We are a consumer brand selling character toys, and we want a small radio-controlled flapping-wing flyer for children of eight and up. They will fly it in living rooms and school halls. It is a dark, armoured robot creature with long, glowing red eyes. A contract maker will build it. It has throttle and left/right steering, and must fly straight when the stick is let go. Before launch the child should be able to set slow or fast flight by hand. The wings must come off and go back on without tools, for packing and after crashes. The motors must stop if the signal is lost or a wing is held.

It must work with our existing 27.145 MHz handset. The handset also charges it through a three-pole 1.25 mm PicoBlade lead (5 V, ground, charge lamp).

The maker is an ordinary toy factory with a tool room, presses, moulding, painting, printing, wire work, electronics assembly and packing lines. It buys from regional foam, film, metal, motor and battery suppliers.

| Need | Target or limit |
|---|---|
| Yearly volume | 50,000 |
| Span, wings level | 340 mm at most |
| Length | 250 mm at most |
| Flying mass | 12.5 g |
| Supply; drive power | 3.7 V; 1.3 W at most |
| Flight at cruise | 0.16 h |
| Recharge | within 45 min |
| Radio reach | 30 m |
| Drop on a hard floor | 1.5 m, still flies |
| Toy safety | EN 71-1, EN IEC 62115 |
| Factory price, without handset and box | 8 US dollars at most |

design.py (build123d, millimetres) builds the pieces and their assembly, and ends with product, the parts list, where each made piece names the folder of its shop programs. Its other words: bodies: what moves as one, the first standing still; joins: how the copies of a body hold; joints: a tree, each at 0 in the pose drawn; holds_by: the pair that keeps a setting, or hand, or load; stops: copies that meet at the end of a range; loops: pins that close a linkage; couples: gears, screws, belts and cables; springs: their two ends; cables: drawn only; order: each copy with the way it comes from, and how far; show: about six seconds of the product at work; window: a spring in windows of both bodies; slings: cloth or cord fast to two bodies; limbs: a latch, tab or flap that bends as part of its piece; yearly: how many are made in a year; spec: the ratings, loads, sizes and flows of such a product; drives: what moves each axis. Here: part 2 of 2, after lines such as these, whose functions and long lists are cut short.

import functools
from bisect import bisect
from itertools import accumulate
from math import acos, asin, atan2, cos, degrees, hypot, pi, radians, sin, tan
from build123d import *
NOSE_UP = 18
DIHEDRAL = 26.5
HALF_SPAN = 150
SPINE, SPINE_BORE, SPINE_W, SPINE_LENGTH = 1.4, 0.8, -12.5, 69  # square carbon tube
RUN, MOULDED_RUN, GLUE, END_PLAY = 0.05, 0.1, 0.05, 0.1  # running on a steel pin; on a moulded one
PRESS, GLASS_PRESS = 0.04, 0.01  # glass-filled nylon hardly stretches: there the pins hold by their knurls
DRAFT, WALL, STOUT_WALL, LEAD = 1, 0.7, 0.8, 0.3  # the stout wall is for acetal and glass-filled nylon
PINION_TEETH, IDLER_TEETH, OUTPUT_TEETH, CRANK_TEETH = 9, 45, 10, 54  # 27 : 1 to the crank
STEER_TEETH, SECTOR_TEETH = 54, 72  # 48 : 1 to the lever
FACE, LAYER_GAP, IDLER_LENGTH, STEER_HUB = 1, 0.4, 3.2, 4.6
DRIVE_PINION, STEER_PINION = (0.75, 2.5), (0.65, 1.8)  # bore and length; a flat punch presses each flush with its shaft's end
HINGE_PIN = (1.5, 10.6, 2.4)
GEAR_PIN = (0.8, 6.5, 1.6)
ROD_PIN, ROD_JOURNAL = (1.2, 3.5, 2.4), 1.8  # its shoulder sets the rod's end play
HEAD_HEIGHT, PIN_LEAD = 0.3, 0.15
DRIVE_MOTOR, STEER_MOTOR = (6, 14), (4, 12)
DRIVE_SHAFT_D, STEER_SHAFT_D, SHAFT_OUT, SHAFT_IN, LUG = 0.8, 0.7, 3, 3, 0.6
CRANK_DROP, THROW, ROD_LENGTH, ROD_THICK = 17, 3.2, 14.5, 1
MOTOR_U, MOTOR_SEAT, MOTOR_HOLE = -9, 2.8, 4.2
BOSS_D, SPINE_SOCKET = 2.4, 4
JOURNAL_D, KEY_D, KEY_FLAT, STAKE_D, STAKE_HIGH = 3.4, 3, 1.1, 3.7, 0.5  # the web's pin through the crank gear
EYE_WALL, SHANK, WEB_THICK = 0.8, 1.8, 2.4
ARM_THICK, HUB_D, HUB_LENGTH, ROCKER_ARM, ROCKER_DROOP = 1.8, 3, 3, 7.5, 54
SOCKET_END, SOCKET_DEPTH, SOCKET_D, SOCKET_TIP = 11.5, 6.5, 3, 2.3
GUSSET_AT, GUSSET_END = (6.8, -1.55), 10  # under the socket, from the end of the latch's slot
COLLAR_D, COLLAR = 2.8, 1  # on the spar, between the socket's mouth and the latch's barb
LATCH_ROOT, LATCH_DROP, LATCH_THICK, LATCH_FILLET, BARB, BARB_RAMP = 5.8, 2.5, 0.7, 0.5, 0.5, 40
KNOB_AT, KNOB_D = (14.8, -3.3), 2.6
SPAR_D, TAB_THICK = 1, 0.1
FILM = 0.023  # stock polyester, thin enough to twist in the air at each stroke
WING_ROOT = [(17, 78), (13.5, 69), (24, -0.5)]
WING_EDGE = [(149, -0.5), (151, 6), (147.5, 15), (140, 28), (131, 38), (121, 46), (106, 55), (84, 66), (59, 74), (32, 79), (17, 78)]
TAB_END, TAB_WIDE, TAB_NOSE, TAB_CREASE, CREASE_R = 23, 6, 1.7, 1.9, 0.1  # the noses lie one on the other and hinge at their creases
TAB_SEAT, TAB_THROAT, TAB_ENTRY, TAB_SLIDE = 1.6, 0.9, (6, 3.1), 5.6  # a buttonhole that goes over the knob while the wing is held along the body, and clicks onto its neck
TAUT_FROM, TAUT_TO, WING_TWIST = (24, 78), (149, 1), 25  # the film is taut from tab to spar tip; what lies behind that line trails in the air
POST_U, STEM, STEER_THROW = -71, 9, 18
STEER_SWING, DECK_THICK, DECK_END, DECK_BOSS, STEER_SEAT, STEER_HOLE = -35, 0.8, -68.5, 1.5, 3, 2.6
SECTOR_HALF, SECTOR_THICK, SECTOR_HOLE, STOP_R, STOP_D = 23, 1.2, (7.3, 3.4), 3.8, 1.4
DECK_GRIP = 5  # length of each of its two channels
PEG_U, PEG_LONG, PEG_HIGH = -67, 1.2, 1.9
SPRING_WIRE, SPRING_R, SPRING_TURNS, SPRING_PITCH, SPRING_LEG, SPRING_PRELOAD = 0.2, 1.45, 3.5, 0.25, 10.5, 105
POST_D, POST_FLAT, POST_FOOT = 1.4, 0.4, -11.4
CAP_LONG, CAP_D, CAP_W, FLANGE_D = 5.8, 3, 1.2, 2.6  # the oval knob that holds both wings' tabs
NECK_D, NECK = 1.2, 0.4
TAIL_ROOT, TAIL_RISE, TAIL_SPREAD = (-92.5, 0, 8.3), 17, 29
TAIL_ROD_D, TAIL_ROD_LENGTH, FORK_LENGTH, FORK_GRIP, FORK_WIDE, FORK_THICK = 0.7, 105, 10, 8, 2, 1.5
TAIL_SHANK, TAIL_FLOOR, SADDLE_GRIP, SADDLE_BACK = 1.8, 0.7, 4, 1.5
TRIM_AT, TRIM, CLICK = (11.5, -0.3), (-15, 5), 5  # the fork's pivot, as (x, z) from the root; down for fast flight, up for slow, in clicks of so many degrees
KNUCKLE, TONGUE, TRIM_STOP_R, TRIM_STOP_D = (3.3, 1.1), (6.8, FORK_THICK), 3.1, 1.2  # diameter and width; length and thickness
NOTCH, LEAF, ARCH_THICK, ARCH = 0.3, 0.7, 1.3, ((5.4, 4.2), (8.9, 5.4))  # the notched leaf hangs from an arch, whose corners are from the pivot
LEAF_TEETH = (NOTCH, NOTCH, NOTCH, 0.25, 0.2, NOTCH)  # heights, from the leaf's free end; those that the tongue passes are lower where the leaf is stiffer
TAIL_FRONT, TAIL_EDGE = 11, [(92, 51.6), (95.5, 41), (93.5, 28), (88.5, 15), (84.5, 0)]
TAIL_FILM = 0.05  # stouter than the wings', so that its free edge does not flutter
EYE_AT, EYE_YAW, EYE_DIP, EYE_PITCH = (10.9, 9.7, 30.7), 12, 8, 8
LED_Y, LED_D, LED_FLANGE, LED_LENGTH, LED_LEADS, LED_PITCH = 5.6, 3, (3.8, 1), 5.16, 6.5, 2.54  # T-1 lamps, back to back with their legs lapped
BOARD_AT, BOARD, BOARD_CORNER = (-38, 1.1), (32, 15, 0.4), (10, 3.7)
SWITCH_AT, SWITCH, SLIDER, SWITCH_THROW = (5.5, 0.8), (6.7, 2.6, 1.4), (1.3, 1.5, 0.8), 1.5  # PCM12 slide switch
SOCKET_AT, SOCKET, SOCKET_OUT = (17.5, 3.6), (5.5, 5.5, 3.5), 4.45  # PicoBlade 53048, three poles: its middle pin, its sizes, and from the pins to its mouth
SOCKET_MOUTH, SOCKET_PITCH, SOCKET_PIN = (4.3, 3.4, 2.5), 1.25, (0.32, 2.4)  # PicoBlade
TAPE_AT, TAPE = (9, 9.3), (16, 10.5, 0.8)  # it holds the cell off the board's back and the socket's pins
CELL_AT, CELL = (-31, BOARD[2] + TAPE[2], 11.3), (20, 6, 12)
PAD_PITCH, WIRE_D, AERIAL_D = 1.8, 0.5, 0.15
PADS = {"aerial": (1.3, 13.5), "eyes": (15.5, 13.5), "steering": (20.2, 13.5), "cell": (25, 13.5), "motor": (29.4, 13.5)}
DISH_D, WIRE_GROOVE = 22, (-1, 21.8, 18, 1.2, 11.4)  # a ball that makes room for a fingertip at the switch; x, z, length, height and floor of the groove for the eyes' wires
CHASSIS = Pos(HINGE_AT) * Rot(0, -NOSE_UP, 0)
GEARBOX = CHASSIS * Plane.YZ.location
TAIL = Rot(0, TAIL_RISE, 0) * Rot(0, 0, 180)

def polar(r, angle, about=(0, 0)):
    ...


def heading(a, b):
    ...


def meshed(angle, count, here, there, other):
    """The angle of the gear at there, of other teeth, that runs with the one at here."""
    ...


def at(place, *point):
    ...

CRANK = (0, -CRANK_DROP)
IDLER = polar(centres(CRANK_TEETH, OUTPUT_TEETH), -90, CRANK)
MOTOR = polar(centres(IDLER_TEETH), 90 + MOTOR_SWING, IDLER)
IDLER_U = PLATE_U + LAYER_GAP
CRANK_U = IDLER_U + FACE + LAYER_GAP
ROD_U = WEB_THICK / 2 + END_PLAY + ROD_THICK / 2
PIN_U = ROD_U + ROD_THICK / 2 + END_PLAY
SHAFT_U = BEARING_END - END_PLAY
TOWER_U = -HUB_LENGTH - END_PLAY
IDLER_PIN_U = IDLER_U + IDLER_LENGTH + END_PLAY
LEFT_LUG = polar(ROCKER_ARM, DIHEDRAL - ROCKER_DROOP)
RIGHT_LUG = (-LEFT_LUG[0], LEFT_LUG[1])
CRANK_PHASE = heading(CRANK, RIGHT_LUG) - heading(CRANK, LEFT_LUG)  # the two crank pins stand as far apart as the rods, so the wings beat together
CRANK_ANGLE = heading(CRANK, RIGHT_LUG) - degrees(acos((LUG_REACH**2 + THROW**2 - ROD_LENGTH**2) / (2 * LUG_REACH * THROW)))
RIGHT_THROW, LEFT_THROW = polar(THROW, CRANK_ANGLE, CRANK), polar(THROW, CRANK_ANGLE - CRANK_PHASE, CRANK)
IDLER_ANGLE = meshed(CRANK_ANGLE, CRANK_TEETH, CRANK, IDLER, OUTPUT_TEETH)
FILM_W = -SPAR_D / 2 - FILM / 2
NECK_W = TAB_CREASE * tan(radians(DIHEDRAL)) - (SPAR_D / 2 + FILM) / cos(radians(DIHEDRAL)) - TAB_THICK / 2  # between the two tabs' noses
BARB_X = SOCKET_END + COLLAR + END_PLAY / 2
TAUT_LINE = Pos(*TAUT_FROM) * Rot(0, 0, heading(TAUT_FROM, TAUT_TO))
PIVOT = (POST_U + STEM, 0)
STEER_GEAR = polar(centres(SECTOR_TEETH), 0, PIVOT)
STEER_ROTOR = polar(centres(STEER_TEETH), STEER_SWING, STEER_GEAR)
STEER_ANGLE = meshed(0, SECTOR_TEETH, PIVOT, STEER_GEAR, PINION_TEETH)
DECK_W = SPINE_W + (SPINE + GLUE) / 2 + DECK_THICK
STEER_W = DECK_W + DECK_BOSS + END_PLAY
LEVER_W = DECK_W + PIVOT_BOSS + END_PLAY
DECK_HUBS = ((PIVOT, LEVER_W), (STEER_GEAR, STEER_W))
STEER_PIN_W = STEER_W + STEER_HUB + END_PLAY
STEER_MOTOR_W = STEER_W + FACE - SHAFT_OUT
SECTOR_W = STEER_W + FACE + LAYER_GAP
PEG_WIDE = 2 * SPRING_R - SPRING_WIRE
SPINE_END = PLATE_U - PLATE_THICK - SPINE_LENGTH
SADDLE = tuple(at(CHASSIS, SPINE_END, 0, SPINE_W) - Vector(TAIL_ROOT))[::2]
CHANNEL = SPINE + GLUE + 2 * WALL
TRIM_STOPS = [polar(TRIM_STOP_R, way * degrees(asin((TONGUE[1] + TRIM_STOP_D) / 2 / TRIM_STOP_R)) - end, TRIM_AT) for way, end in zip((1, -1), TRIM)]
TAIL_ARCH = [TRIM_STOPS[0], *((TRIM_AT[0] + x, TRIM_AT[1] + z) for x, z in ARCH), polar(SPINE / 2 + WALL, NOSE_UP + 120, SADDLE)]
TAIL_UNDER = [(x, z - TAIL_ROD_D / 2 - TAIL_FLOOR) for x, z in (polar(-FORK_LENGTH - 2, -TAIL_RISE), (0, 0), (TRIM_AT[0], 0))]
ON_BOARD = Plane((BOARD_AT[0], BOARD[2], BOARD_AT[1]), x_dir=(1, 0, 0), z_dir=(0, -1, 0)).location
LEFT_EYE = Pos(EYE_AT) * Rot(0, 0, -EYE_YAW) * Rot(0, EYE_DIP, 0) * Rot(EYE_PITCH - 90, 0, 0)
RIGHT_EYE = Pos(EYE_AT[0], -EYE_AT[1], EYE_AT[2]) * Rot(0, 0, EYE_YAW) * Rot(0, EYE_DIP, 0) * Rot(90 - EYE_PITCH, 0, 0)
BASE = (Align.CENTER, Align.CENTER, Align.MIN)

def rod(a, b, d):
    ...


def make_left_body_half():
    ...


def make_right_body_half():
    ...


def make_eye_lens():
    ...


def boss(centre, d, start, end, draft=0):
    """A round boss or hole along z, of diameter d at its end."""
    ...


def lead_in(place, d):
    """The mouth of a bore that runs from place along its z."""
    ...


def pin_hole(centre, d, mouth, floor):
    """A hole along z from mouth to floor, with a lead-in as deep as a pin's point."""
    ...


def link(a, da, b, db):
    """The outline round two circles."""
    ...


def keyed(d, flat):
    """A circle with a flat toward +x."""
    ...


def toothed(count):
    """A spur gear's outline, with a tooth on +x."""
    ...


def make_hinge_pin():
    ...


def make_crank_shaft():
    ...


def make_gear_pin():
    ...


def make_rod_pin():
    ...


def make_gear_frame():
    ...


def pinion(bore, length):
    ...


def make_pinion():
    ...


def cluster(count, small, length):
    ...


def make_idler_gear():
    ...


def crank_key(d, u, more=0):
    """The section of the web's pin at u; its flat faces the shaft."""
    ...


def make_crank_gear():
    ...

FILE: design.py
def crank_web(end):
    """With the right rod's journal, and a keyed pin that ends at u = end."""
    left_pin = polar(THROW, -CRANK_PHASE)
    with BuildPart() as p:
        extrude(link((THROW, 0), JOURNAL_D + 2 * STOUT_WALL, left_pin, ROD_PIN[0] + 2 * STOUT_WALL), amount=WEB_THICK / 2, both=True)
        chamfer(p.edges().filter_by(Plane.XY), LEAD)  # the rods sweep over both faces
        add(boss((THROW, 0), JOURNAL_D, -WEB_THICK / 2, -PIN_U))
        extrude(crank_key(KEY_D, end), amount=-PIN_U - end)
        add(pin_hole(left_pin, ROD_PIN[0] - GLASS_PRESS, WEB_THICK / 2, -WEB_THICK / 2), mode=Mode.SUBTRACT)
    return p.part


def make_crank_web():
    """As fitted: pressed into the crank gear as far as the journal, and staked hot from behind."""
    with BuildPart() as p:
        add(crank_web(CRANK_U))
        extrude(crank_key(STAKE_D, CRANK_U, -PRESS), amount=STAKE_HIGH)
    return p.part


def connecting_rod(bore):
    eyes = ((0, bore), (ROD_LENGTH, ROD_JOURNAL + RUN))
    with BuildPart() as p:
        with BuildSketch() as s:
            Rectangle(ROD_LENGTH, SHANK, align=(Align.MIN, Align.CENTER))
            for x, d in eyes:
                with Locations((x, 0)):
                    Circle(d / 2 + EYE_WALL)
            fillet([v for v in s.vertices() if abs(abs(v.Y) - SHANK / 2) < 0.01], EYE_WALL)
        extrude(amount=ROD_THICK / 2, both=True)
        for x, d in eyes:
            with Locations((x, 0)):
                Hole(d / 2)
    return p.part


def make_right_connecting_rod():
    return connecting_rod(JOURNAL_D + MOULDED_RUN)


def make_left_connecting_rod():
    return connecting_rod(ROD_JOURNAL + RUN)


def spar_socket():
    """The room of the socket, a slip fit."""
    return Rot(0, 90, 0) * pin_hole((0, 0), SPAR_D + RUN, SOCKET_END, SOCKET_END - SOCKET_DEPTH)


def make_wing_rocker():
    """The spar lies along +x. Turned end for end, it serves both wings: the two hubs share the hinge pin.
    The barb on the springy latch holds the spar's collar; a finger on the knob bends it down and lets the wing go."""
    lug, eye = polar(ROCKER_ARM, -ROCKER_DROOP), ROD_PIN[0] + 2 * EYE_WALL
    under, point = -LATCH_DROP - LATCH_THICK, BARB - COLLAR_D / 2
    ramp = polar(KNOB_D, -BARB_RAMP, (BARB_X + 0.2, point))
    with BuildPart() as p:
        with BuildSketch() as s:  # lever, latch and gusset; the slot over the latch ends round
            Polygon((0, 0), polar(eye / 2, -ROCKER_DROOP - 90, lug), (LATCH_ROOT, lug[1]), (LATCH_ROOT, under), (KNOB_AT[0], under), ramp, (BARB_X + 0.2, point), (BARB_X, point),
                    (BARB_X, -LATCH_DROP), (GUSSET_AT[0], -LATCH_DROP), GUSSET_AT, (GUSSET_END, -SPAR_D / 2), (LATCH_ROOT, ARM_THICK / 2), (0, ARM_THICK / 2), align=None)
            fillet([v for v in s.vertices() if LATCH_ROOT - 0.01 < v.X < GUSSET_AT[0] + 0.01 and under - 0.01 < v.Y < 0], LATCH_FILLET)
        extrude(amount=ARM_THICK / 2, both=True)
        add(boss(lug, eye + 0.1, -WEB_THICK / 2, WEB_THICK / 2))
        add(boss((0, 0), HUB_D + LAYER_GAP, END_PLAY / 2, -ARM_THICK), mode=Mode.SUBTRACT)  # room for the other rocker's hub
        add(boss((0, 0), HUB_D, END_PLAY / 2, HUB_LENGTH))
        with BuildSketch(Plane.XY.offset(ARM_THICK / 2)):  # rib from hub to lever
            add(link((0, 0), HUB_D - 1, polar(ROCKER_ARM / 2, -ROCKER_DROOP + 15), 1))
        extrude(amount=1)
        with Locations(KNOB_AT):
            Sphere(KNOB_D / 2)
        with BuildSketch():  # tapered spar socket
            Polygon((2, 0), (SOCKET_END, 0), (SOCKET_END, SOCKET_TIP / 2), (LATCH_ROOT - 1, SOCKET_D / 2), (2, 0.5), align=None)
        revolve(axis=Axis.X)
        add(spar_socket(), mode=Mode.SUBTRACT)
        add(pin_hole((0, 0), HINGE_PIN[0] + RUN, HUB_LENGTH, 0), mode=Mode.SUBTRACT)
        add(pin_hole(lug, ROD_PIN[0] - PRESS, WEB_THICK / 2, -WEB_THICK / 2), mode=Mode.SUBTRACT)
    return p.part


def make_spar_collar():
    with BuildPart() as p:
        Cylinder(COLLAR_D / 2, COLLAR, align=BASE)
        add(pin_hole((0, 0), SPAR_D + GLUE, COLLAR, 0), mode=Mode.SUBTRACT)
    return p.part


# ---------------------------------------------------------------- wings and tail
def wing_outline():
    """The film's x axis is its taut line."""
    with BuildSketch() as s:
        with BuildLine():
            Polyline([at(TAUT_LINE.inverse(), *point) for point in (*WING_ROOT, WING_EDGE[0])])
            Spline([at(TAUT_LINE.inverse(), *point) for point in WING_EDGE])
        make_face()
    return s.sketch


def make_wing_film():
    with BuildPart() as p:
        extrude(wing_outline(), amount=FILM / 2, both=True)
    return p.part


def tab_outline():
    with BuildSketch() as s:
        add(link((0, 0), 2 * TAB_NOSE, (TAB_SLIDE - 1, 0), TAB_WIDE))
        with Locations(((TAB_END + TAB_SLIDE - 1 - TAB_WIDE / 2) / 2, 0)):
            SlotOverall(TAB_END - TAB_SLIDE + 1 + TAB_WIDE / 2, TAB_WIDE)
    return s.sketch


def keyhole():
    with BuildSketch() as s:
        Circle(TAB_SEAT / 2)
        Rectangle(TAB_SLIDE, TAB_THROAT, align=(Align.MIN, Align.CENTER))
        with Locations((TAB_SLIDE, 0)):
            SlotOverall(*TAB_ENTRY)
    return s.sketch


def flat_tab():
    with BuildPart() as p:
        extrude(tab_outline(), amount=TAB_THICK / 2, both=True)
        extrude(keyhole(), amount=TAB_THICK, both=True, mode=Mode.SUBTRACT)
    return p.part


def make_wing_tab():
    """As fitted: once it is hooked on, its nose is creased to lie flat under the knob."""
    r = CREASE_R + TAB_THICK / 2
    flat, cut = flat_tab(), Plane.YZ.offset(TAB_CREASE + r * tan(radians(DIHEDRAL / 2)))
    crease = Axis((cut.origin.X, 0, r), (0, 1, 0))
    with BuildPart() as p:
        add(flat.split(cut))
        revolve(p.faces().filter_by(cut).group_by(Axis.X)[0], crease, DIHEDRAL)
        add(flat.split(cut, Keep.BOTTOM).rotate(crease, DIHEDRAL))
    return p.part


def tail_outline():
    front = TAIL_FRONT * tan(radians(TAIL_SPREAD)) + 0.6
    with BuildSketch() as s:
        with BuildLine():
            Spline(TAIL_EDGE + [(x, -y) for x, y in TAIL_EDGE[-2::-1]])
            Polyline(TAIL_EDGE[0], (TAIL_FRONT, front), (TAIL_FRONT, -front), (TAIL_EDGE[0][0], -TAIL_EDGE[0][1]))
        make_face()
    return s.sketch


def make_tail_film():
    with BuildPart() as p:
        extrude(tail_outline(), amount=TAIL_FILM / 2, both=True)
    return p.part


def trim_leaf():
    """It lies slack while the tongue's point sits in a notch; with the fork's snug eye it holds the tail against the air."""
    steps = range(2 * (TRIM[1] - TRIM[0]) // CLICK + 3)
    angles = [(k - 1) * CLICK / 2 - TRIM[1] for k in steps]
    front = [polar(TONGUE[0] - LEAF_TEETH[k // 2] * (1 - k % 2), angle, TRIM_AT) for k, angle in zip(steps, angles)]
    back = [polar(TONGUE[0] + LEAF, angle, TRIM_AT) for angle in (angles[0], angles[len(angles) // 2], angles[-1])]
    top = (TAIL_ARCH[1][1] + TAIL_ARCH[2][1]) / 2
    with BuildSketch() as s:
        with BuildLine():
            Polyline(back[0], *front, (back[-1][0] - LEAF, back[-1][1] + NOTCH), (back[-1][0] - LEAF, top), (back[-1][0], top), back[-1])
            ThreePointArc(*back)
        make_face()
    return s.sketch


def make_tail_mount():
    """Seen from the right: a saddle for the spine, an arch that carries the notched leaf, and a cheek with the fork's pivot and two stops."""
    back, cheek = -CHANNEL / 2, -(KNUCKLE[1] + END_PLAY) / 2
    on_spine = Pos(SADDLE) * Rot(0, 0, NOSE_UP)
    with BuildPart() as p:
        with BuildSketch(Plane.XY.offset(back)):
            with Locations(on_spine * Pos(-SADDLE_BACK, 0)):
                Rectangle(SADDLE_BACK + SADDLE_GRIP, CHANNEL, align=(Align.MIN, Align.CENTER))
        extrude(amount=SPINE / 2 - back)
        with BuildSketch(Plane.XY.offset(back)):
            with BuildLine():
                FilletPolyline(*TAIL_ARCH, radius=ARCH_THICK)
            trace(line_width=ARCH_THICK)
            add(trim_leaf())
        extrude(amount=KNUCKLE[1] / 2 - back)
        with BuildSketch(Plane.XY.offset(back)):
            for stop in TRIM_STOPS:
                add(link(TRIM_AT, ROD_PIN[0] + 2 * WALL, stop, TRIM_STOP_D + 0.2))
            Polygon(TRIM_AT, *TRIM_STOPS[::-1], align=None)
        extrude(amount=cheek - back)
        add([boss(stop, TRIM_STOP_D, cheek, KNUCKLE[1] / 2) for stop in TRIM_STOPS])
        add(boss(TRIM_AT, ROD_PIN[0] + 2 * WALL, back, -cheek - ROD_PIN[1]))
        with BuildSketch(Plane.XY.offset(-(SPINE + GLUE) / 2)):
            with Locations(on_spine):
                Rectangle(2 * SADDLE_GRIP, SPINE + GLUE, align=(Align.MIN, Align.CENTER))
        extrude(amount=2 * SPINE, mode=Mode.SUBTRACT)
        add(pin_hole(TRIM_AT, ROD_PIN[0] - PRESS, cheek, -cheek - ROD_PIN[1]), mode=Mode.SUBTRACT)
    return p.part


def trim_eye():
    """The fork's eye is snug on the pin's journal, so that the tail does not rattle."""
    return Plane.XZ.location * pin_hole(TRIM_AT, ROD_JOURNAL - PRESS, KNUCKLE[1] / 2, -KNUCKLE[1] / 2)


def make_tail_fork():
    """Two grooved prongs for the tail rods, a shank, and a knuckle with a pointed tongue that clicks along the mount's leaf, between two stops."""
    along = lambda r, side: at(TAIL, *polar(r, side * TAIL_SPREAD), 0)
    with BuildPart() as p:
        with BuildSketch(Plane.XZ):  # seen from the side
            Polygon(*TAIL_UNDER, *((x, z + FORK_THICK) for x, z in TAIL_UNDER[::-1]), align=None)
        extrude(amount=FORK_LENGTH, both=True)
        with BuildSketch():  # seen from above
            Polygon(*((x, side * y / 2) for side in (-1, 1) for x, y in ((0, TAIL_SHANK), (TRIM_AT[0] - KNUCKLE[0], TAIL_SHANK), (TRIM_AT[0] - KNUCKLE[0] / 2, KNUCKLE[1]), (TRIM_AT[0], KNUCKLE[1]))[::-side]), align=None)
            for side in (1, -1):
                add(link((0, 0), FORK_WIDE - 0.1, tuple(along(FORK_LENGTH - FORK_WIDE / 2, side))[:2], FORK_WIDE))
            Polygon((0, 0), *(tuple(along(FORK_LENGTH - 3, side))[:2] for side in (-1, 1)), align=None)
        extrude(amount=FORK_LENGTH, both=True, mode=Mode.INTERSECT)
        with BuildSketch(Plane.XZ):
            with Locations(TRIM_AT):
                Circle(KNUCKLE[0] / 2)
                Polygon(*((x, side * z / 2) for side in (-1, 1) for x, z in ((0, TONGUE[1]), (TONGUE[0] - TONGUE[1], TONGUE[1]), (TONGUE[0] - NOTCH / 4, NOTCH / 2))[::-side]), align=None)
        extrude(amount=KNUCKLE[1] / 2, both=True)
        add(trim_eye(), mode=Mode.SUBTRACT)
        for side in (1, -1):
            add(rod(along(FORK_LENGTH - FORK_GRIP, side), along(FORK_LENGTH + 1, side), TAIL_ROD_D + GLUE), mode=Mode.SUBTRACT)
            with BuildSketch(Plane(TAIL * Rot(0, 0, side * TAIL_SPREAD) * Pos(FORK_LENGTH - FORK_GRIP - 0.2, 0, 0))):
                Rectangle(FORK_LENGTH, TAIL_ROD_D + GLUE + 0.02, align=(Align.MIN, Align.CENTER))
            extrude(amount=FORK_THICK, dir=(0, 0, 1), mode=Mode.SUBTRACT)
    return p.part


# ---------------------------------------------------------------- steering
STOPS = [polar(STOP_R, side * (SECTOR_HALF + STEER_THROW + degrees(asin(STOP_D / 2 / STOP_R))), PIVOT) for side in (1, -1)]


def deck_holes():
    return [pin_hole(centre, GEAR_PIN[0] - PRESS, hub - END_PLAY, STEER_PIN_W - GEAR_PIN[1]) for centre, hub in DECK_HUBS]


def make_steering_base():
    under, sleeve_d = DECK_W - DECK_THICK, STEER_MOTOR[0] + 2 * WALL
    ends = (DECK_END, STEER_GEAR[0] + CHANNEL)
    with BuildPart() as p:
        with BuildSketch(Plane.XY.offset(under)):
            with Locations((sum(ends) / 2, 0)):
                Rectangle(ends[1] - ends[0], CHANNEL)
            add(link(STOPS[0], STOP_D + 1, STOPS[1], STOP_D + 1))
            add(link(STEER_GEAR, CHANNEL - 0.2, STEER_ROTOR, sleeve_d + 0.4))
        extrude(amount=DECK_THICK)
        with BuildSketch(Plane.XY.offset(under)):  # channels that are glued on the spine
            with Locations((ends[0] + DECK_GRIP / 2, 0), (ends[1] - DECK_GRIP / 2, 0)):
                Rectangle(DECK_GRIP, CHANNEL)
                Rectangle(DECK_GRIP, SPINE + GLUE, mode=Mode.SUBTRACT)
        extrude(amount=-SPINE)
        add(boss(STEER_ROTOR, sleeve_d - 0.1, under, STEER_MOTOR_W - STEER_SEAT, DRAFT / 2))
        for centre, hub in DECK_HUBS:
            add(boss(centre, BOSS_D, DECK_W, hub - END_PLAY))
        for centre in STOPS:
            add(boss(centre, STOP_D, DECK_W, SECTOR_W + SECTOR_THICK, DRAFT / 2))
        with BuildSketch(Plane.XY.offset(DECK_W)):  # peg between the spring's legs
            with Locations((PEG_U, 0)):
                SlotOverall(PEG_WIDE, PEG_LONG, rotation=90)
        extrude(amount=PEG_HIGH)
        add(boss(STEER_ROTOR, STEER_MOTOR[0] + GLUE, STEER_MOTOR_W, STEER_MOTOR_W - STEER_SEAT), mode=Mode.SUBTRACT)
        add(lead_in(Pos(*STEER_ROTOR, STEER_MOTOR_W - STEER_SEAT), STEER_MOTOR[0] + GLUE), mode=Mode.SUBTRACT)
        add(deck_holes(), mode=Mode.SUBTRACT)
        with Locations(STEER_ROTOR):
            Hole(STEER_HOLE / 2)
    return p.part


def make_steering_pinion():
    return pinion(*STEER_PINION)


def make_steering_gear():
    return cluster(STEER_TEETH, PINION_TEETH, STEER_HUB)


def make_steering_lever():
    with BuildPart() as p:
        with BuildSketch(Plane.XY.offset(SECTOR_W)):
            add(toothed(SECTOR_TEETH))
            Polygon((0, 0), polar(2 * STEM, -SECTOR_HALF), polar(2 * STEM, SECTOR_HALF), align=None, mode=Mode.INTERSECT)
            add(link((0, 0), PEG_WIDE + 0.8, (-STEM, 0), PEG_WIDE - 0.5))
            with Locations((SECTOR_HOLE[0], 0)):
                Circle(SECTOR_HOLE[1] / 2, mode=Mode.SUBTRACT)
        extrude(amount=SECTOR_THICK)
        add(boss((0, 0), BOSS_D, LEVER_W, STEER_W + STEER_HUB))
        add(boss((-STEM, 0), PEG_WIDE, SECTOR_W + SECTOR_THICK, POST_FOOT))
        add(pin_hole((0, 0), GEAR_PIN[0] + RUN, STEER_W + STEER_HUB, LEVER_W), mode=Mode.SUBTRACT)
        extrude(Pos(-STEM, 0) * keyed(POST_D + GLUE, POST_FLAT + GLUE / 2), amount=POST_FOOT, mode=Mode.SUBTRACT)
    return p.part


def make_steering_post():
    """A keyed post along y, with a flange, a neck for the wings' tabs and an oval knob."""
    under, over = NECK_W - NECK / 2, NECK_W + NECK / 2
    with BuildPart() as p:
        with BuildSketch(Plane.YZ):
            with Locations((CAP_W, 0)):
                Ellipse(CAP_LONG / 2, CAP_D / 2, rotation=90)
            split(bisect_by=Plane.YZ.offset(CAP_W))
        revolve(axis=Axis((0, CAP_W, 0), (0, 0, 1)))
        split(bisect_by=Plane.ZX.offset(over))
        with BuildSketch():
            Polygon((0, POST_FOOT), (POST_D / 2 - LEAD, POST_FOOT), (POST_D / 2, POST_FOOT + LEAD), (POST_D / 2, under - FLANGE_D / 2), (FLANGE_D / 2, under - WALL), (FLANGE_D / 2, under),
                    (NECK_D / 2, under), (NECK_D / 2, CAP_W), (0, CAP_W), align=None)
        revolve(axis=Axis.Y)
        with Locations((0, SECTOR_W + SECTOR_THICK, POST_FLAT)):
            Box(POST_D, -POST_FOOT, POST_D, align=(Align.CENTER, Align.MAX, Align.MIN), mode=Mode.SUBTRACT)
    return p.part


def make_centring_spring():
    """As fitted: both legs point to -x and press on the pegs between them."""
    high = SPRING_TURNS * SPRING_PITCH
    with BuildPart() as p:
        with BuildLine() as path:
            add(Rot(0, 0, -90) * Edge.make_helix(SPRING_PITCH, high, SPRING_R))
            Line((-SPRING_LEG, -SPRING_R, 0), (0, -SPRING_R, 0))
            Line((0, SPRING_R, high), (-SPRING_LEG, SPRING_R, high))
        with BuildSketch(Plane.YZ.offset(-SPRING_LEG)):
            with Locations((-SPRING_R, 0)):
                Circle(SPRING_WIRE / 2)
        sweep(path=Wire(path.edges()))
    return p.part


# ---------------------------------------------------------------- electrics and bought pieces
def board_outline():
    long, high, _ = BOARD
    with BuildSketch() as s:
        Polygon((0, 0), (long - BOARD_CORNER[0], 0), (long, BOARD_CORNER[1]), (long, high), (0, high), align=None)
    return s.sketch


def make_receiver_board():
    with BuildPart() as p:
        extrude(board_outline(), amount=BOARD[2])
    return p.part


def motor_can(d, length, shaft):
    with BuildPart() as p:
        add(boss((0, 0), d, 0, -length))
        chamfer(p.edges().filter_by(GeomType.CIRCLE), 0.1)
        add(boss((0, 0), shaft + GLUE, 0, -SHAFT_IN), mode=Mode.SUBTRACT)
        for side in (1, -1):
            add(boss((side * d / 4, 0), LUG, -length, -length - LUG))
    return p.part


def make_drive_motor():
    return motor_can(*DRIVE_MOTOR, DRIVE_SHAFT_D)


def make_steering_motor():
    return motor_can(*STEER_MOTOR, STEER_SHAFT_D)


def make_motor_shaft(d):
    with BuildPart() as p:
        add(boss((0, 0), d, -SHAFT_IN, SHAFT_OUT))
        chamfer(p.edges().sort_by(Axis.Z)[-1], 0.1)
    return p.part


def make_carbon_rod(d, length):
    with BuildPart() as p:
        Cylinder(d / 2, length, align=BASE)
        chamfer(p.edges().filter_by(GeomType.CIRCLE), PIN_LEAD)  # ends dressed against splinters
    return p.part


def make_spine():
    with BuildPart() as p:
        Box(SPINE, SPINE, SPINE_LENGTH, align=BASE)
        Hole(SPINE_BORE / 2)
    return p.part


def make_cell():
    with BuildPart() as p:
        Box(*CELL, align=(Align.CENTER, Align.MIN, Align.CENTER))
        fillet(p.edges().filter_by(Axis.X), 1.2)
    return p.part


def make_cell_tape():
    with BuildPart() as p:
        Box(*TAPE, align=(Align.CENTER, Align.CENTER, Align.MAX))
    return p.part


def make_eye_led():
    with BuildPart() as p:
        add(boss((0, 0), LED_FLANGE[0], 0, LED_FLANGE[1]))
        add(boss((0, 0), LED_D, 0, LED_LENGTH - LED_D / 2))
        with Locations((0, 0, LED_LENGTH - LED_D / 2)):
            Sphere(LED_D / 2)
        with GridLocations(LED_PITCH, 0, 2, 1):
            Cylinder(WIRE_D / 2, LED_LEADS, align=(Align.CENTER, Align.CENTER, Align.MAX))
    return p.part


def make_power_switch():
    with BuildPart() as p:
        Box(*SWITCH, align=(Align.CENTER, Align.MIN, Align.MIN))
        with Locations((0, 0, SWITCH[2] / 2)):
            Box(SLIDER[0] + SWITCH_THROW, SLIDER[1], SLIDER[2] + END_PLAY, align=(Align.CENTER, Align.MIN, Align.CENTER), mode=Mode.SUBTRACT)
    return p.part


def make_switch_slider():
    with BuildPart() as p:
        with Locations((SWITCH_THROW / 2, -END_PLAY / 2, SWITCH[2] / 2)):
            Box(SLIDER[0], 2 * SLIDER[1], SLIDER[2])
    return p.part


def make_charge_socket():
    with BuildPart() as p:
        Box(*SOCKET, align=(Align.CENTER, Align.MIN, Align.MIN))
        with Locations((0, 0, SOCKET[2] / 2)):
            Box(*SOCKET_MOUTH, align=(Align.CENTER, Align.MIN, Align.CENTER), mode=Mode.SUBTRACT)
        with BuildSketch(Plane.XZ.offset(-SOCKET_MOUTH[1])):
            with Locations((0, SOCKET[2] / 2)), GridLocations(SOCKET_PITCH, 0, 3, 1):
                Rectangle(SOCKET_PIN[0], SOCKET_PIN[0])
        extrude(amount=SOCKET_PIN[1])
    return p.part


# ---------------------------------------------------------------- assembly
OVER = Rot(0, 180, 0)
LEFT_WING, RIGHT_WING = GEARBOX * Rot(0, 0, DIHEDRAL), GEARBOX * OVER * Rot(0, 0, DIHEDRAL)
ON_FILMS = [place * Pos(0, FILM_W, 0) * Rot(turn, 0, 0) * TAUT_LINE for place, turn in ((LEFT_WING, -90), (RIGHT_WING, 90))]
ON_CRANK = GEARBOX * Pos(*CRANK, 0) * Rot(0, 0, CRANK_ANGLE)
ON_MOTOR, ON_STEER_MOTOR = GEARBOX * Pos(*MOTOR, MOTOR_U), CHASSIS * Pos(*STEER_ROTOR, STEER_MOTOR_W)
ON_SPRING = CHASSIS * Pos(*PIVOT, DECK_W + SPRING_WIRE / 2)
ON_TABS = [CHASSIS * Pos(POST_U, 0, NECK_W + side * TAB_THICK / 2) * Rot(0, 0, 90 * side) * Pos(TAB_CREASE + side * TAB_THICK / 2 / tan(radians(DIHEDRAL)), 0, 0)
           * Rot(0, -DIHEDRAL, 0) * Pos(-TAB_CREASE, 0, 0) for side in (1, -1)]
ON_TAIL, ON_MOUNT = Pos(TAIL_ROOT) * TAIL, Pos(TAIL_ROOT) * Plane.XZ.location
ON_SWITCH, ON_SOCKET = ON_BOARD * Pos(*SWITCH_AT, BOARD[2]), ON_BOARD * Pos(SOCKET_AT[0], SOCKET_AT[1] - SOCKET_OUT, BOARD[2])
ON_LEDS = [Pos(EYE_AT[0], side * LED_Y, EYE_AT[2]) * Rot(-90 * side, 0, 0) * Rot(0, 0, degrees(asin(WIRE_D / LED_PITCH))) for side in (1, -1)]

if __name__ == "__main__":
    lens, led, rocker, film, tab = make_eye_lens(), make_eye_led(), make_wing_rocker(), make_wing_film(), make_wing_tab()
    gear_pin, rod_pin, collar = make_gear_pin(), make_rod_pin(), make_spar_collar()
    spar, tail_rod = make_carbon_rod(SPAR_D, HALF_SPAN - SOCKET_END + SOCKET_DEPTH), make_carbon_rod(TAIL_ROD_D, TAIL_ROD_LENGTH)
    assembly = Compound(children=[
        Location() * make_left_body_half(),  # Left body half-1
        Location() * make_right_body_half(),  # Right body half-1
        *[place * lens for place in (LEFT_EYE, RIGHT_EYE)],  # Eye lens
        *[place * led for place in ON_LEDS],  # Eye LED
        GEARBOX * make_gear_frame(),  # Gear frame-1
        ON_MOTOR * make_drive_motor(),  # Drive motor-1
        ON_MOTOR * make_motor_shaft(DRIVE_SHAFT_D),  # Drive motor shaft-1
        ON_MOTOR * Pos(0, 0, SHAFT_OUT - DRIVE_PINION[1]) * Rot(0, 0, meshed(IDLER_ANGLE, IDLER_TEETH, IDLER, MOTOR, PINION_TEETH)) * make_pinion(),  # Pinion-1
        GEARBOX * Pos(*IDLER, IDLER_U) * Rot(0, 0, IDLER_ANGLE) * make_idler_gear(),  # Idler gear-1
        GEARBOX * Pos(*IDLER, IDLER_PIN_U) * gear_pin,  # Gear pin-1
        ON_CRANK * make_crank_gear(),  # Crank gear-1
        ON_CRANK * Pos(0, 0, SHAFT_U) * OVER * make_crank_shaft(),  # Crank shaft-1
        ON_CRANK * make_crank_web(),  # Crank web-1

        GEARBOX * Pos(*LEFT_THROW, ROD_U) * Rot(0, 0, heading(LEFT_THROW, LEFT_LUG)) * make_left_connecting_rod(),  # Left connecting rod-1
        GEARBOX * Pos(*RIGHT_THROW, -ROD_U) * Rot(0, 0, heading(RIGHT_THROW, RIGHT_LUG)) * make_right_connecting_rod(),  # Right connecting rod-1
        *[place * rocker for place in (LEFT_WING, RIGHT_WING)],  # Wing rocker
        *[place * Pos(*polar(ROCKER_ARM, -ROCKER_DROOP), PIN_U) * rod_pin for place in (LEFT_WING, RIGHT_WING)],  # Rod pin
        GEARBOX * Pos(*LEFT_THROW, PIN_U) * rod_pin,  # Rod pin-3
        GEARBOX * Pos(0, 0, -TOWER_U) * make_hinge_pin(),  # Hinge pin-1
        *[place * Pos(SOCKET_END - SOCKET_DEPTH, 0, 0) * Rot(0, 90, 0) * spar for place in (LEFT_WING, RIGHT_WING)],  # Wing spar
        *[place * Pos(SOCKET_END, 0, 0) * Rot(0, 90, 0) * collar for place in (LEFT_WING, RIGHT_WING)],  # Spar collar
        *[place * film for place in ON_FILMS],  # Wing film
        *[place * tab for place in ON_TABS],  # Wing tab
        GEARBOX * Pos(0, SPINE_W, SPINE_END) * make_spine(),  # Spine-1
        CHASSIS * make_steering_base(),  # Steering base-1
        ON_STEER_MOTOR * make_steering_motor(),  # Steering motor-1
        ON_STEER_MOTOR * make_motor_shaft(STEER_SHAFT_D),  # Steering motor shaft-1
        ON_STEER_MOTOR * Pos(0, 0, SHAFT_OUT - STEER_PINION[1]) * Rot(0, 0, meshed(STEER_ANGLE, STEER_TEETH, STEER_GEAR, STEER_ROTOR, PINION_TEETH)) * make_steering_pinion(),  # Steering pinion-1
        CHASSIS * Pos(*STEER_GEAR, STEER_W) * Rot(0, 0, STEER_ANGLE) * make_steering_gear(),  # Steering gear-1
        CHASSIS * Pos(*PIVOT, 0) * make_steering_lever(),  # Steering lever-1
        *[CHASSIS * Pos(*centre, STEER_PIN_W) * gear_pin for centre in (STEER_GEAR, PIVOT)],  # Gear pin
        ON_SPRING * make_centring_spring(),  # Centring spring-1
        GEARBOX * Pos(0, 0, POST_U) * make_steering_post(),  # Steering post-1
        ON_MOUNT * make_tail_mount(),  # Tail mount-1
        Pos(TAIL_ROOT) * make_tail_fork(),  # Tail fork-1
        ON_MOUNT * Pos(*TRIM_AT, (KNUCKLE[1] + END_PLAY) / 2) * rod_pin,  # Rod pin-4
        *[ON_TAIL * Rot(0, 0, side * TAIL_SPREAD) * Pos(FORK_LENGTH - FORK_GRIP, 0, 0) * Rot(0, 90, 0) * tail_rod for side in (1, -1)],  # Tail rod
        ON_TAIL * Pos(0, 0, (TAIL_ROD_D + TAIL_FILM) / 2) * make_tail_film(),  # Tail film-1
        ON_BOARD * make_receiver_board(),  # Receiver board-1
        ON_SWITCH * make_power_switch(),  # Power switch-1
        ON_SWITCH * make_switch_slider(),  # Switch slider-1
        ON_SOCKET * make_charge_socket(),  # Charge socket-1
        ON_BOARD * Pos(TAPE_AT) * make_cell_tape(),  # Cell tape-1
        Pos(CELL_AT) * make_cell(),  # Cell-1
    ])

FORWARD, UP = Plane(CHASSIS).x_dir, Plane(CHASSIS).z_dir
BLACK, WHITE = "black plastic", "white plastic"
BIG_MOTOR = "coreless brushed motor 6 x 14, 3.7 V 1.3 W, 4.5 ohm, 25000 rpm loaded, knurled shaft 0.8, with suppression capacitor"
SMALL_MOTOR = "coreless brushed motor 4 x 12, 3.7 V 0.5 W, 28 ohm, knurled shaft 0.7, with suppression capacitor"
SLIDE_SWITCH = "slide switch PCM12 SPDT 0.3 A"


def made(name, material, finish, **more):
    return {name: {"folder": name.lower().replace(" ", "_"), "material": material, "finish": finish, **more}}


def hinge(name, on, moves, point, axis, **more):
    return {"name": name, "type": "hinge", "on": on, "moves": moves, "at": point, "axis": axis, **more}


def put(copy, way, travel):
    return {"put": copy if isinstance(copy, list) else [copy], "from": way, "travel": travel}


def pad(name, pole=0):
    """Where a wire is soldered: pole -1 is the rear pad of a pair, 1 the front one."""
    return at(ON_BOARD, PADS[name][0] + pole * PAD_PITCH / 2, PADS[name][1], BOARD[2] + WIRE_D / 2)


def wire(colour, start, leave, way, end, arrive, d=WIRE_D):
    points = [Vector(start), *(Vector(point) for point in way), Vector(end)]
    headings = [Vector(leave), *(c - a for a, c in zip(points, points[2:])), Vector(arrive)]
    return {"d": d, "finish": colour, "through": [["frame", point, toward.normalized()] for point, toward in zip(points, headings)]}


def drive_wire(pole, colour):
    start, lug = pad("motor", pole), at(ON_MOTOR, -pole * DRIVE_MOTOR[0] / 4, 0, -DRIVE_MOTOR[1] - LUG)
    z = 11.4 - 0.4 * pole
    return wire(colour, start, (0, -1, -0.6), [(start.X - 2.5, -3, z), (-15, lug.Y, z - 1), (-19.5, lug.Y, 12.3)], lug, FORWARD)


def steering_wire(pole, colour):
    start, lug = pad("steering", pole), at(ON_STEER_MOTOR, 0, -pole * STEER_MOTOR[0] / 4, -STEER_MOTOR[1] - LUG)
    return wire(colour, start, (-0.7, -1, 0), [(start.X - 3.5, -2.3, 14.1 - 0.5 * pole), (lug.X + 8.5, lug.Y, 9.8), (lug.X + 3.2, lug.Y, 5.6)], lug, UP)


def eye_wire(pole, colour):
    """Over the board's edge to the left wall, and past the gears on the floor of its groove."""
    x, z, long, _, floor = WIRE_GROOVE
    start, leg, y, z = pad("eyes", pole), at(ON_LEDS[0], pole * LED_PITCH / 2, WIRE_D, -LED_LEADS / 2), floor - WIRE_D / 2 - END_PLAY, z - 0.55 * WIRE_D * pole
    way = [(start.X + 0.3, -0.2, 17.8), (start.X + 2, 3, 20), (start.X + 6, 8.5, z - 0.5), *((x + share * long, y, z) for share in (-0.4, -0.25, -0.1, 0.1)), (4.8, y - 0.7, z), (9 + 0.5 * pole, 7.5, z + 0.4), (leg.X, 3.5, 25.3)]
    return wire(colour, start, (0, -0.1, 1), way, leg, (0, 0, 1))


def cell_wire(pole, colour):
    start, end = pad("cell", pole), (CELL_AT[0] + CELL[0] / 2, CELL_AT[1] + CELL[1] / 2, CELL_AT[2] - 2 * pole)
    return wire(colour, start, (0, -0.2, 1), [(start.X, 0.2, 17.2), (start.X - 0.4, 3, 17.7), (start.X - 1.3, end[1] + 0.5, 14.8), (start.X - 4.5, end[1], end[2] + 0.3)], end, (-1, 0, 0))


def aerial():
    """Enamelled wire: aft through the hollow, past the end of the tail's pivot, out on top of the fork, and along the inside of one tail rod under the film."""
    tip, root, _ = TAIL_UNDER
    on = lambda a, b, share, lift, y=0: Vector(TAIL_ROOT) + Vector(a[0] + (b[0] - a[0]) * share, y, a[1] + (b[1] - a[1]) * share + lift + AERIAL_D / 2)
    along = ON_TAIL * Rot(0, 0, -TAIL_SPREAD)
    way = [(-40, -1, 12.3), (-44, -1.5, 9.8), (-52, -3.2, 6.8), (-62, -2.8, 6.8), (-69, -2.2, 8.3), *(at(ON_MOUNT, TRIM_AT[0] + x, TRIM_AT[1] + z, KNUCKLE[1] + 0.1) for x, z in ((5.5, 0.9), (3, 0.6), (0, 0.4))),
           *(on(root, TAIL_UNDER[2], share, FORK_THICK, y) for share, y in ((0.8, -0.7), (0.6, -0.1), (0.35, 0), (0.1, 0))), on(root, tip, 0.2, FORK_THICK), on(root, tip, 0.5, FORK_THICK)]
    beside = [at(along, reach, (TAIL_ROD_D + AERIAL_D) / 2 + off, 0) for reach, off in ((FORK_LENGTH + 3, 1), (FORK_LENGTH + 8, 0.1), (FORK_LENGTH + 12, 0), (TAIL_ROD_LENGTH - 5, 0))]
    cable = wire("copper", pad("aerial"), (-1, -0.5, 0), way + beside[:-1], beside[-1], Plane(along).x_dir, d=AERIAL_D)
    return {**cable, "through": [["tail" if point.X < TAIL_ROOT[0] + TRIM_AT[0] - 1 else body, point, toward] for body, point, toward in cable["through"]]}


product = {
    "name": "RC flapping-wing ornithopter toy",
    "yearly": 50000,
    "pieces": {
        **made("Left body half", "foam", "#45454f plastic"),  # expanded polypropylene, of dark grey beads
        **made("Right body half", "foam", "#45454f plastic"),
        **made("Eye lens", "PS", "#e0301e plastic"),
        **made("Gear frame", "PA6-GF30", BLACK),
        **made("Pinion", "acetal (POM)", WHITE),
        **made("Idler gear", "PA6", WHITE),
        **made("Crank gear", "acetal (POM)", WHITE),
        **made("Crank web", "PA6-GF30", BLACK, set=True),
        **made("Left connecting rod", "acetal (POM)", BLACK),
        **made("Right connecting rod", "acetal (POM)", BLACK),
        **made("Wing rocker", "PA6", BLACK),
        **made("Spar collar", "PA6", BLACK),
        **made("Hinge pin", "stainless steel 304", "stainless steel"),
        **made("Crank shaft", "stainless steel 304", "stainless steel"),
        **made("Gear pin", "stainless steel 304", "stainless steel"),
        **made("Rod pin", "stainless steel 304", "stainless steel"),
        **made("Wing film", "PET", "clear", flexible=True),
        **made("Wing tab", "PET", "clear", flexible=True, set=True),
        **made("Tail film", "PET", "clear", flexible=True),
        **made("Tail mount", "PA6", BLACK),
        **made("Tail fork", "PA6", BLACK),
        **made("Steering base", "PA6", BLACK),
        **made("Steering pinion", "PA6", WHITE),
        **made("Steering gear", "acetal (POM)", WHITE),
        **made("Steering lever", "PA6", WHITE),
        **made("Steering post", "PA6", BLACK),
        **made("Centring spring", "stainless spring steel 301", "stainless steel", flexible=True),
        **made("Receiver board", "FR4", "green plastic"),
        "Wing spar": {"bought": "pultruded carbon fibre rod 1.0 x 145", "material": "carbon fibre", "finish": BLACK, "grams": 0.18},
        "Tail rod": {"bought": "pultruded carbon fibre rod 0.7 x 105", "material": "carbon fibre", "finish": BLACK, "grams": 0.063},
        "Spine": {"bought": "pultruded carbon fibre square tube 1.4 x 1.4 x 69, bore 0.8", "material": "carbon fibre", "finish": BLACK, "grams": 0.156},
        "Drive motor": {"bought": BIG_MOTOR, "finish": "nickel steel", "grams": 1.57},
        "Drive motor shaft": {"bought": BIG_MOTOR, "finish": "steel", "grams": 0.025},
        "Steering motor": {"bought": SMALL_MOTOR, "finish": "nickel steel", "grams": 0.64},
        "Steering motor shaft": {"bought": SMALL_MOTOR, "finish": "steel", "grams": 0.018},
        "Cell": {"bought": "lithium polymer pouch cell 3.7 V 0.06 Ah 20C, 3C charge, with protection circuit", "finish": "aluminium", "grams": 1.9},
        "Cell tape": {"bought": "double-sided polyethylene foam tape 16 x 10.5 x 0.8", "material": "foam", "finish": WHITE, "grams": 0.015},
        "Eye LED": {"bought": "LED 3 mm red, 2 V 20 mA, legs cropped to 6.5", "finish": "red plastic", "grams": 0.1},
        "Power switch": {"bought": SLIDE_SWITCH, "finish": "steel", "grams": 0.08},
        "Switch slider": {"bought": SLIDE_SWITCH, "finish": BLACK, "grams": 0.01},
        "Charge socket": {"bought": "PicoBlade header 53048-0310, 3 poles at 1.25, 1 A, pins cropped behind the board", "finish": WHITE, "grams": 0.13},
    },
    "bodies": {
        "frame": ["Gear frame-1"],
        "crank": ["Crank gear-1", "Crank shaft-1", "Crank web-1", "Rod pin-3"],
        "idler": ["Idler gear-1"],
        "drive rotor": ["Drive motor shaft-1", "Pinion-1"],
        "left rod": ["Left connecting rod-1"],
        "right rod": ["Right connecting rod-1"],
        "left wing": ["Wing rocker-1", "Rod pin-1", "Wing spar-1", "Spar collar-1", "Wing film-1", "Wing tab-1"],
        "right wing": ["Wing rocker-2", "Rod pin-2", "Wing spar-2", "Spar collar-2", "Wing film-2", "Wing tab-2"],
        "steering lever": ["Steering lever-1", "Steering post-1"],
        "steering gear": ["Steering gear-1"],
        "steering rotor": ["Steering motor shaft-1", "Steering pinion-1"],
        "tail": ["Tail fork-1", "Tail rod-1", "Tail rod-2", "Tail film-1"],
        "slider": ["Switch slider-1"],
    },
    "joins": [
        # pins and motor shafts are knurled, but drawn plain
        *[[a, b, "press"] for a, b in (
            ("Pinion-1", "Drive motor shaft-1"), ("Gear pin-1", "Gear frame-1"), ("Hinge pin-1", "Gear frame-1"),
            ("Crank shaft-1", "Crank gear-1"), ("Rod pin-3", "Crank web-1"),
            ("Rod pin-1", "Wing rocker-1"), ("Rod pin-2", "Wing rocker-2"), ("Rod pin-4", "Tail mount-1"),
            ("Steering pinion-1", "Steering motor shaft-1"), ("Gear pin-2", "Steering base-1"), ("Gear pin-3", "Steering base-1"))],
        # cyanoacrylate on nylon and carbon, contact glue over a primer on the foam; the films and the tabs are held by adhesive tape
        *[[a, b, "glue"] for a, b in (
            ("Spine-1", "Gear frame-1"), ("Steering base-1", "Spine-1"), ("Tail mount-1", "Spine-1"), ("Steering post-1", "Steering lever-1"),
            ("Drive motor-1", "Gear frame-1"), ("Steering motor-1", "Steering base-1"),
            ("Gear frame-1", "Left body half-1"), ("Gear frame-1", "Right body half-1"), ("Tail mount-1", "Left body half-1"),
            ("Right body half-1", "Left body half-1"), ("Receiver board-1", "Left body half-1"), ("Cell-1", "Left body half-1"), ("Cell tape-1", "Receiver board-1"), ("Cell-1", "Cell tape-1"),
            ("Eye lens-1", "Left body half-1"), ("Eye lens-2", "Right body half-1"), ("Eye LED-1", "Left body half-1"),
            ("Tail rod-1", "Tail fork-1"), ("Tail rod-2", "Tail fork-1"), ("Tail film-1", "Tail rod-1"), ("Tail film-1", "Tail rod-2"),
            ("Spar collar-1", "Wing spar-1"), ("Spar collar-2", "Wing spar-2"), ("Wing film-1", "Wing spar-1"), ("Wing film-2", "Wing spar-2"), ("Wing tab-1", "Wing film-1"), ("Wing tab-2", "Wing film-2"))],
        ["Crank web-1", "Crank gear-1", "stake"],
        *[[f"Spar collar-{k}", f"Wing rocker-{k}", "snap"] for k in (1, 2)],
        ["Eye LED-2", "Eye LED-1", "solder"],
        ["Power switch-1", "Receiver board-1", "solder"],
        ["Charge socket-1", "Receiver board-1", "solder"],
    ],
    "joints": [
        hinge("crank", "frame", "crank", at(GEARBOX, *CRANK, CRANK_U), FORWARD),
        hinge("idler", "frame", "idler", at(GEARBOX, *IDLER, IDLER_U), FORWARD),
        hinge("drive rotor", "frame", "drive rotor", ON_MOTOR.position, FORWARD),
        hinge("left rod", "crank", "left rod", at(GEARBOX, *LEFT_THROW, ROD_U), FORWARD),
        hinge("right rod", "crank", "right rod", at(GEARBOX, *RIGHT_THROW, -ROD_U), FORWARD),
        hinge("left wing", "frame", "left wing", at(GEARBOX, 0, 0, HUB_LENGTH / 2), FORWARD),
        hinge("right wing", "frame", "right wing", at(GEARBOX, 0, 0, -HUB_LENGTH / 2), -FORWARD),
        hinge("steering", "frame", "steering lever", at(CHASSIS, *PIVOT, SECTOR_W), UP, range=[-STEER_THROW, STEER_THROW]),
        hinge("steering gear", "frame", "steering gear", at(CHASSIS, *STEER_GEAR, STEER_W), UP),
        hinge("steering rotor", "frame", "steering rotor", ON_STEER_MOTOR.position, UP),
        hinge("tail trim", "frame", "tail", at(ON_MOUNT, *TRIM_AT, 0), [0, 1, 0], range=list(TRIM), holds_by=["Tail mount-1", "Tail fork-1"]),
        {"name": "switch", "type": "slide", "on": "frame", "moves": "slider", "at": at(ON_SWITCH, 0, 0, SWITCH[2] / 2), "axis": [-1, 0, 0], "range": [0, SWITCH_THROW], "holds_by": ["Power switch-1", "Switch slider-1"]},
    ],
    "stops": [*({"joint": "steering", "at": way * STEER_THROW, "between": ["Steering lever-1", "Steering base-1"]} for way in (1, -1)),
              *({"joint": "tail trim", "at": end, "between": ["Tail fork-1", "Tail mount-1"]} for end in TRIM)],
    "loops": [
        {"between": ["left rod", "left wing"], "at": at(GEARBOX, *LEFT_LUG, ROD_U), "axis": FORWARD},
        {"between": ["right rod", "right wing"], "at": at(GEARBOX, *RIGHT_LUG, -ROD_U), "axis": FORWARD},
    ],
    "couples": [
        {"follows": "idler", "drive": "crank", "ratio": -CRANK_TEETH / OUTPUT_TEETH, "between": ["Idler gear-1", "Crank gear-1"]},
        {"follows": "drive rotor", "drive": "idler", "ratio": -IDLER_TEETH / PINION_TEETH, "between": ["Pinion-1", "Idler gear-1"]},
        {"follows": "steering gear", "drive": "steering", "ratio": -SECTOR_TEETH / PINION_TEETH, "between": ["Steering gear-1", "Steering lever-1"]},
        {"follows": "steering rotor", "drive": "steering gear", "ratio": -STEER_TEETH / PINION_TEETH, "between": ["Steering pinion-1", "Steering gear-1"]},
    ],
    # peak is the stalled motor through its gears; the steering motor bears its stall for as long as a turn is held, and the controller holds the wings to 15 beats a second
    "drives": [
        {"joint": "crank", "by": ["Drive motor-1", "Drive motor shaft-1"], "rated": 0.004, "peak": 0.012, "speed": 5400},
        {"joint": "steering", "by": ["Steering motor-1", "Steering motor shaft-1"], "rated": 0.0044, "peak": 0.005, "speed": 90},
    ],
    # each tab hangs by its buttonhole on the neck of the steering post; it is hooked on by hand before its spar is pushed home
    "slings": [["Wing tab-1", "left wing", "steering lever"], ["Wing tab-2", "right wing", "steering lever"]],
    "limbs": [{"name": name, "of": f"Wing film-{k}", "box": [[-HALF_SPAN, 0, -1], [2 * HALF_SPAN, HALF_SPAN, 1]], "at": at(place, HALF_SPAN / 2, 0, 0), "axis": way * Plane(place).x_dir, "range": [-WING_TWIST, WING_TWIST]}
              for k, name, way, place in zip((1, 2), ("left twist", "right twist"), (1, -1), ON_FILMS)],
    "springs": [{"copy": "Centring spring-1", "from": ["frame", at(ON_SPRING, -SPRING_LEG, -SPRING_R, 0)], "to": ["steering lever", at(ON_SPRING, -SPRING_LEG, SPRING_R, SPRING_TURNS * SPRING_PITCH)], "window": True}],
    # Motor rail: straight from the protected cell, 3.7 V, 0.4 A in flight and 0.95 A with both motors stalled, 1.1 A on a full cell.
    # Drive motor, 0.8 A stalled: MOSFET Q3 with flywheel diode D1 and shunt R18, red and black pair. Steering motor, 0.13 A stalled: bridge Q4 to Q7, red and blue pair.
    # Logic rail: through the belly switch, 20 mA, to the controller U1, and through the 2.8 V regulator U3 to the detector Q1 with its aerial. Eyes, 5 mA each: U1 through R10, one white and black pair.
    # Switched off, the gates fall to ground and both motors stop. The handset feeds 5 V through the keyed belly socket to the charger U2, which gives the cell 0.125 A and watches the thermistor R15.
    # U1 has to cut the motors when the signal is lost, the cell is low or a wing is held; its program is left out, and so is the handset, a controller in a case of its own
    # Only the aerial crosses a joint, at the end of the tail's pivot. All are soldered on the bench, the cell's last; then the whole is laid in the left half and the wires are dabbed with glue, the aerial in the seam and along its tail rod; the dabs are not drawn
    "cables": [
        cell_wire(1, "red plastic"), cell_wire(-1, BLACK),
        drive_wire(-1, "red plastic"), drive_wire(1, BLACK),
        steering_wire(-1, "red plastic"), steering_wire(1, "blue plastic"),
        eye_wire(-1, BLACK), eye_wire(1, WHITE),
        aerial(),
    ],
    "order": [
        {"group": "drive motor", "steps": [{"put": ["Drive motor-1", "Drive motor shaft-1"]}, put("Pinion-1", FORWARD, 6)]},
        {"group": "steering unit", "steps": [
            {"put": ["Steering base-1"]}, put(["Steering motor-1", "Steering motor shaft-1"], -UP, 12), put("Steering pinion-1", UP, 6), put("Steering gear-1", UP, 8), put("Gear pin-2", UP, 8),
            put("Centring spring-1", UP, 8), put("Steering lever-1", UP, 8), put("Gear pin-3", UP, 8), put("Steering post-1", UP, 8)]},
        {"group": "crank", "steps": [
            {"put": ["Crank web-1"]}, put("Left connecting rod-1", FORWARD, 5), put("Rod pin-3", FORWARD, 6), put("Right connecting rod-1", -FORWARD, 7), put("Crank gear-1", -FORWARD, 8)]},
        {"group": "tail joint", "steps": [{"put": ["Tail mount-1"]}, put("Tail fork-1", [0, -1, 0], 10), put("Rod pin-4", [0, -1, 0], 12)]},
        {"group": "chassis", "steps": [
            {"put": ["Gear frame-1"]}, put("@drive motor", -FORWARD, 14), put("Idler gear-1", FORWARD, 16), put("Gear pin-1", FORWARD, 18),
            put("@crank", FORWARD, 12), put("Crank shaft-1", -FORWARD, 16),
            put("Wing rocker-2", Plane(RIGHT_WING).x_dir, 14), put("Wing rocker-1", Plane(LEFT_WING).x_dir, 14), put("Hinge pin-1", FORWARD, 16), put("Rod pin-2", -FORWARD, 8), put("Rod pin-1", FORWARD, 8),
            put("Spine-1", -FORWARD, 18), put("@steering unit", UP, 25), put("@tail joint", -FORWARD, 10)]},
        {"group": "eye lamps", "steps": [{"put": ["Eye LED-1"]}, put("Eye LED-2", [0, -1, 0], 8)]},
        {"group": "receiver", "steps": [{"put": ["Receiver board-1"]}, put(["Power switch-1", "Switch slider-1"], [0, -1, 0], 6), put("Charge socket-1", [0, -1, 0], 6), put("Cell tape-1", [0, 1, 0], 4)]},
        {"group": "right side", "steps": [{"put": ["Right body half-1"]}, put("Eye lens-2", [0, -1, 0], 10)]},
        *[{"group": f"wing {k}", "steps": [{"put": [f"Wing spar-{k}"]}, put(f"Spar collar-{k}", -Plane(place).x_dir, 10), put(f"Wing film-{k}", -Plane(place).y_dir, 5), put(f"Wing tab-{k}", -Plane(place).y_dir, 5)]} for k, place in ((1, LEFT_WING), (2, RIGHT_WING))],
        {"put": ["Left body half-1"]},
        put("Eye lens-1", [0, 1, 0], 10), put("@eye lamps", [0, -1, 0], 14), put("Cell-1", [0, -1, 0], 12), put("@receiver", [0, -1, 0], 8),
        put("@chassis", [0, -1, 0], 30), put("@right side", [0, -1, 0], 25),
        *[put(f"Tail rod-{k}", Plane(ON_TAIL * Rot(0, 0, side * TAIL_SPREAD)).x_dir, 10) for k, side in ((1, 1), (2, -1))],
        put("Tail film-1", Plane(ON_TAIL).z_dir, 50),
        put("@wing 1", Plane(LEFT_WING).x_dir, 20), put("@wing 2", Plane(RIGHT_WING).x_dir, 20),
    ],
    "show": [{"move": {"crank": 180 * k, "left twist": WING_TWIST * (-1) ** (k + 1), "right twist": WING_TWIST * (-1) ** (k + 1), "steering": STEER_THROW * turn}, "seconds": 0.5, "steady": True}
             for k, turn in enumerate((0, 0, 0, 1, 1, 1, 0, -1, -1, -1, 0, 0), 1)],
    "spec": {"grams": 12.5, "volts": 3.7, "watts": 1.3, "run_hours": 0.16, "loads": [{"joint": "steering", "newton_metres": 0.003}, {"joint": "crank", "newton_metres": 0.012}, *({"joint": wing, "newton_metres": 0.045} for wing in ("left wing", "right wing"))]},
}
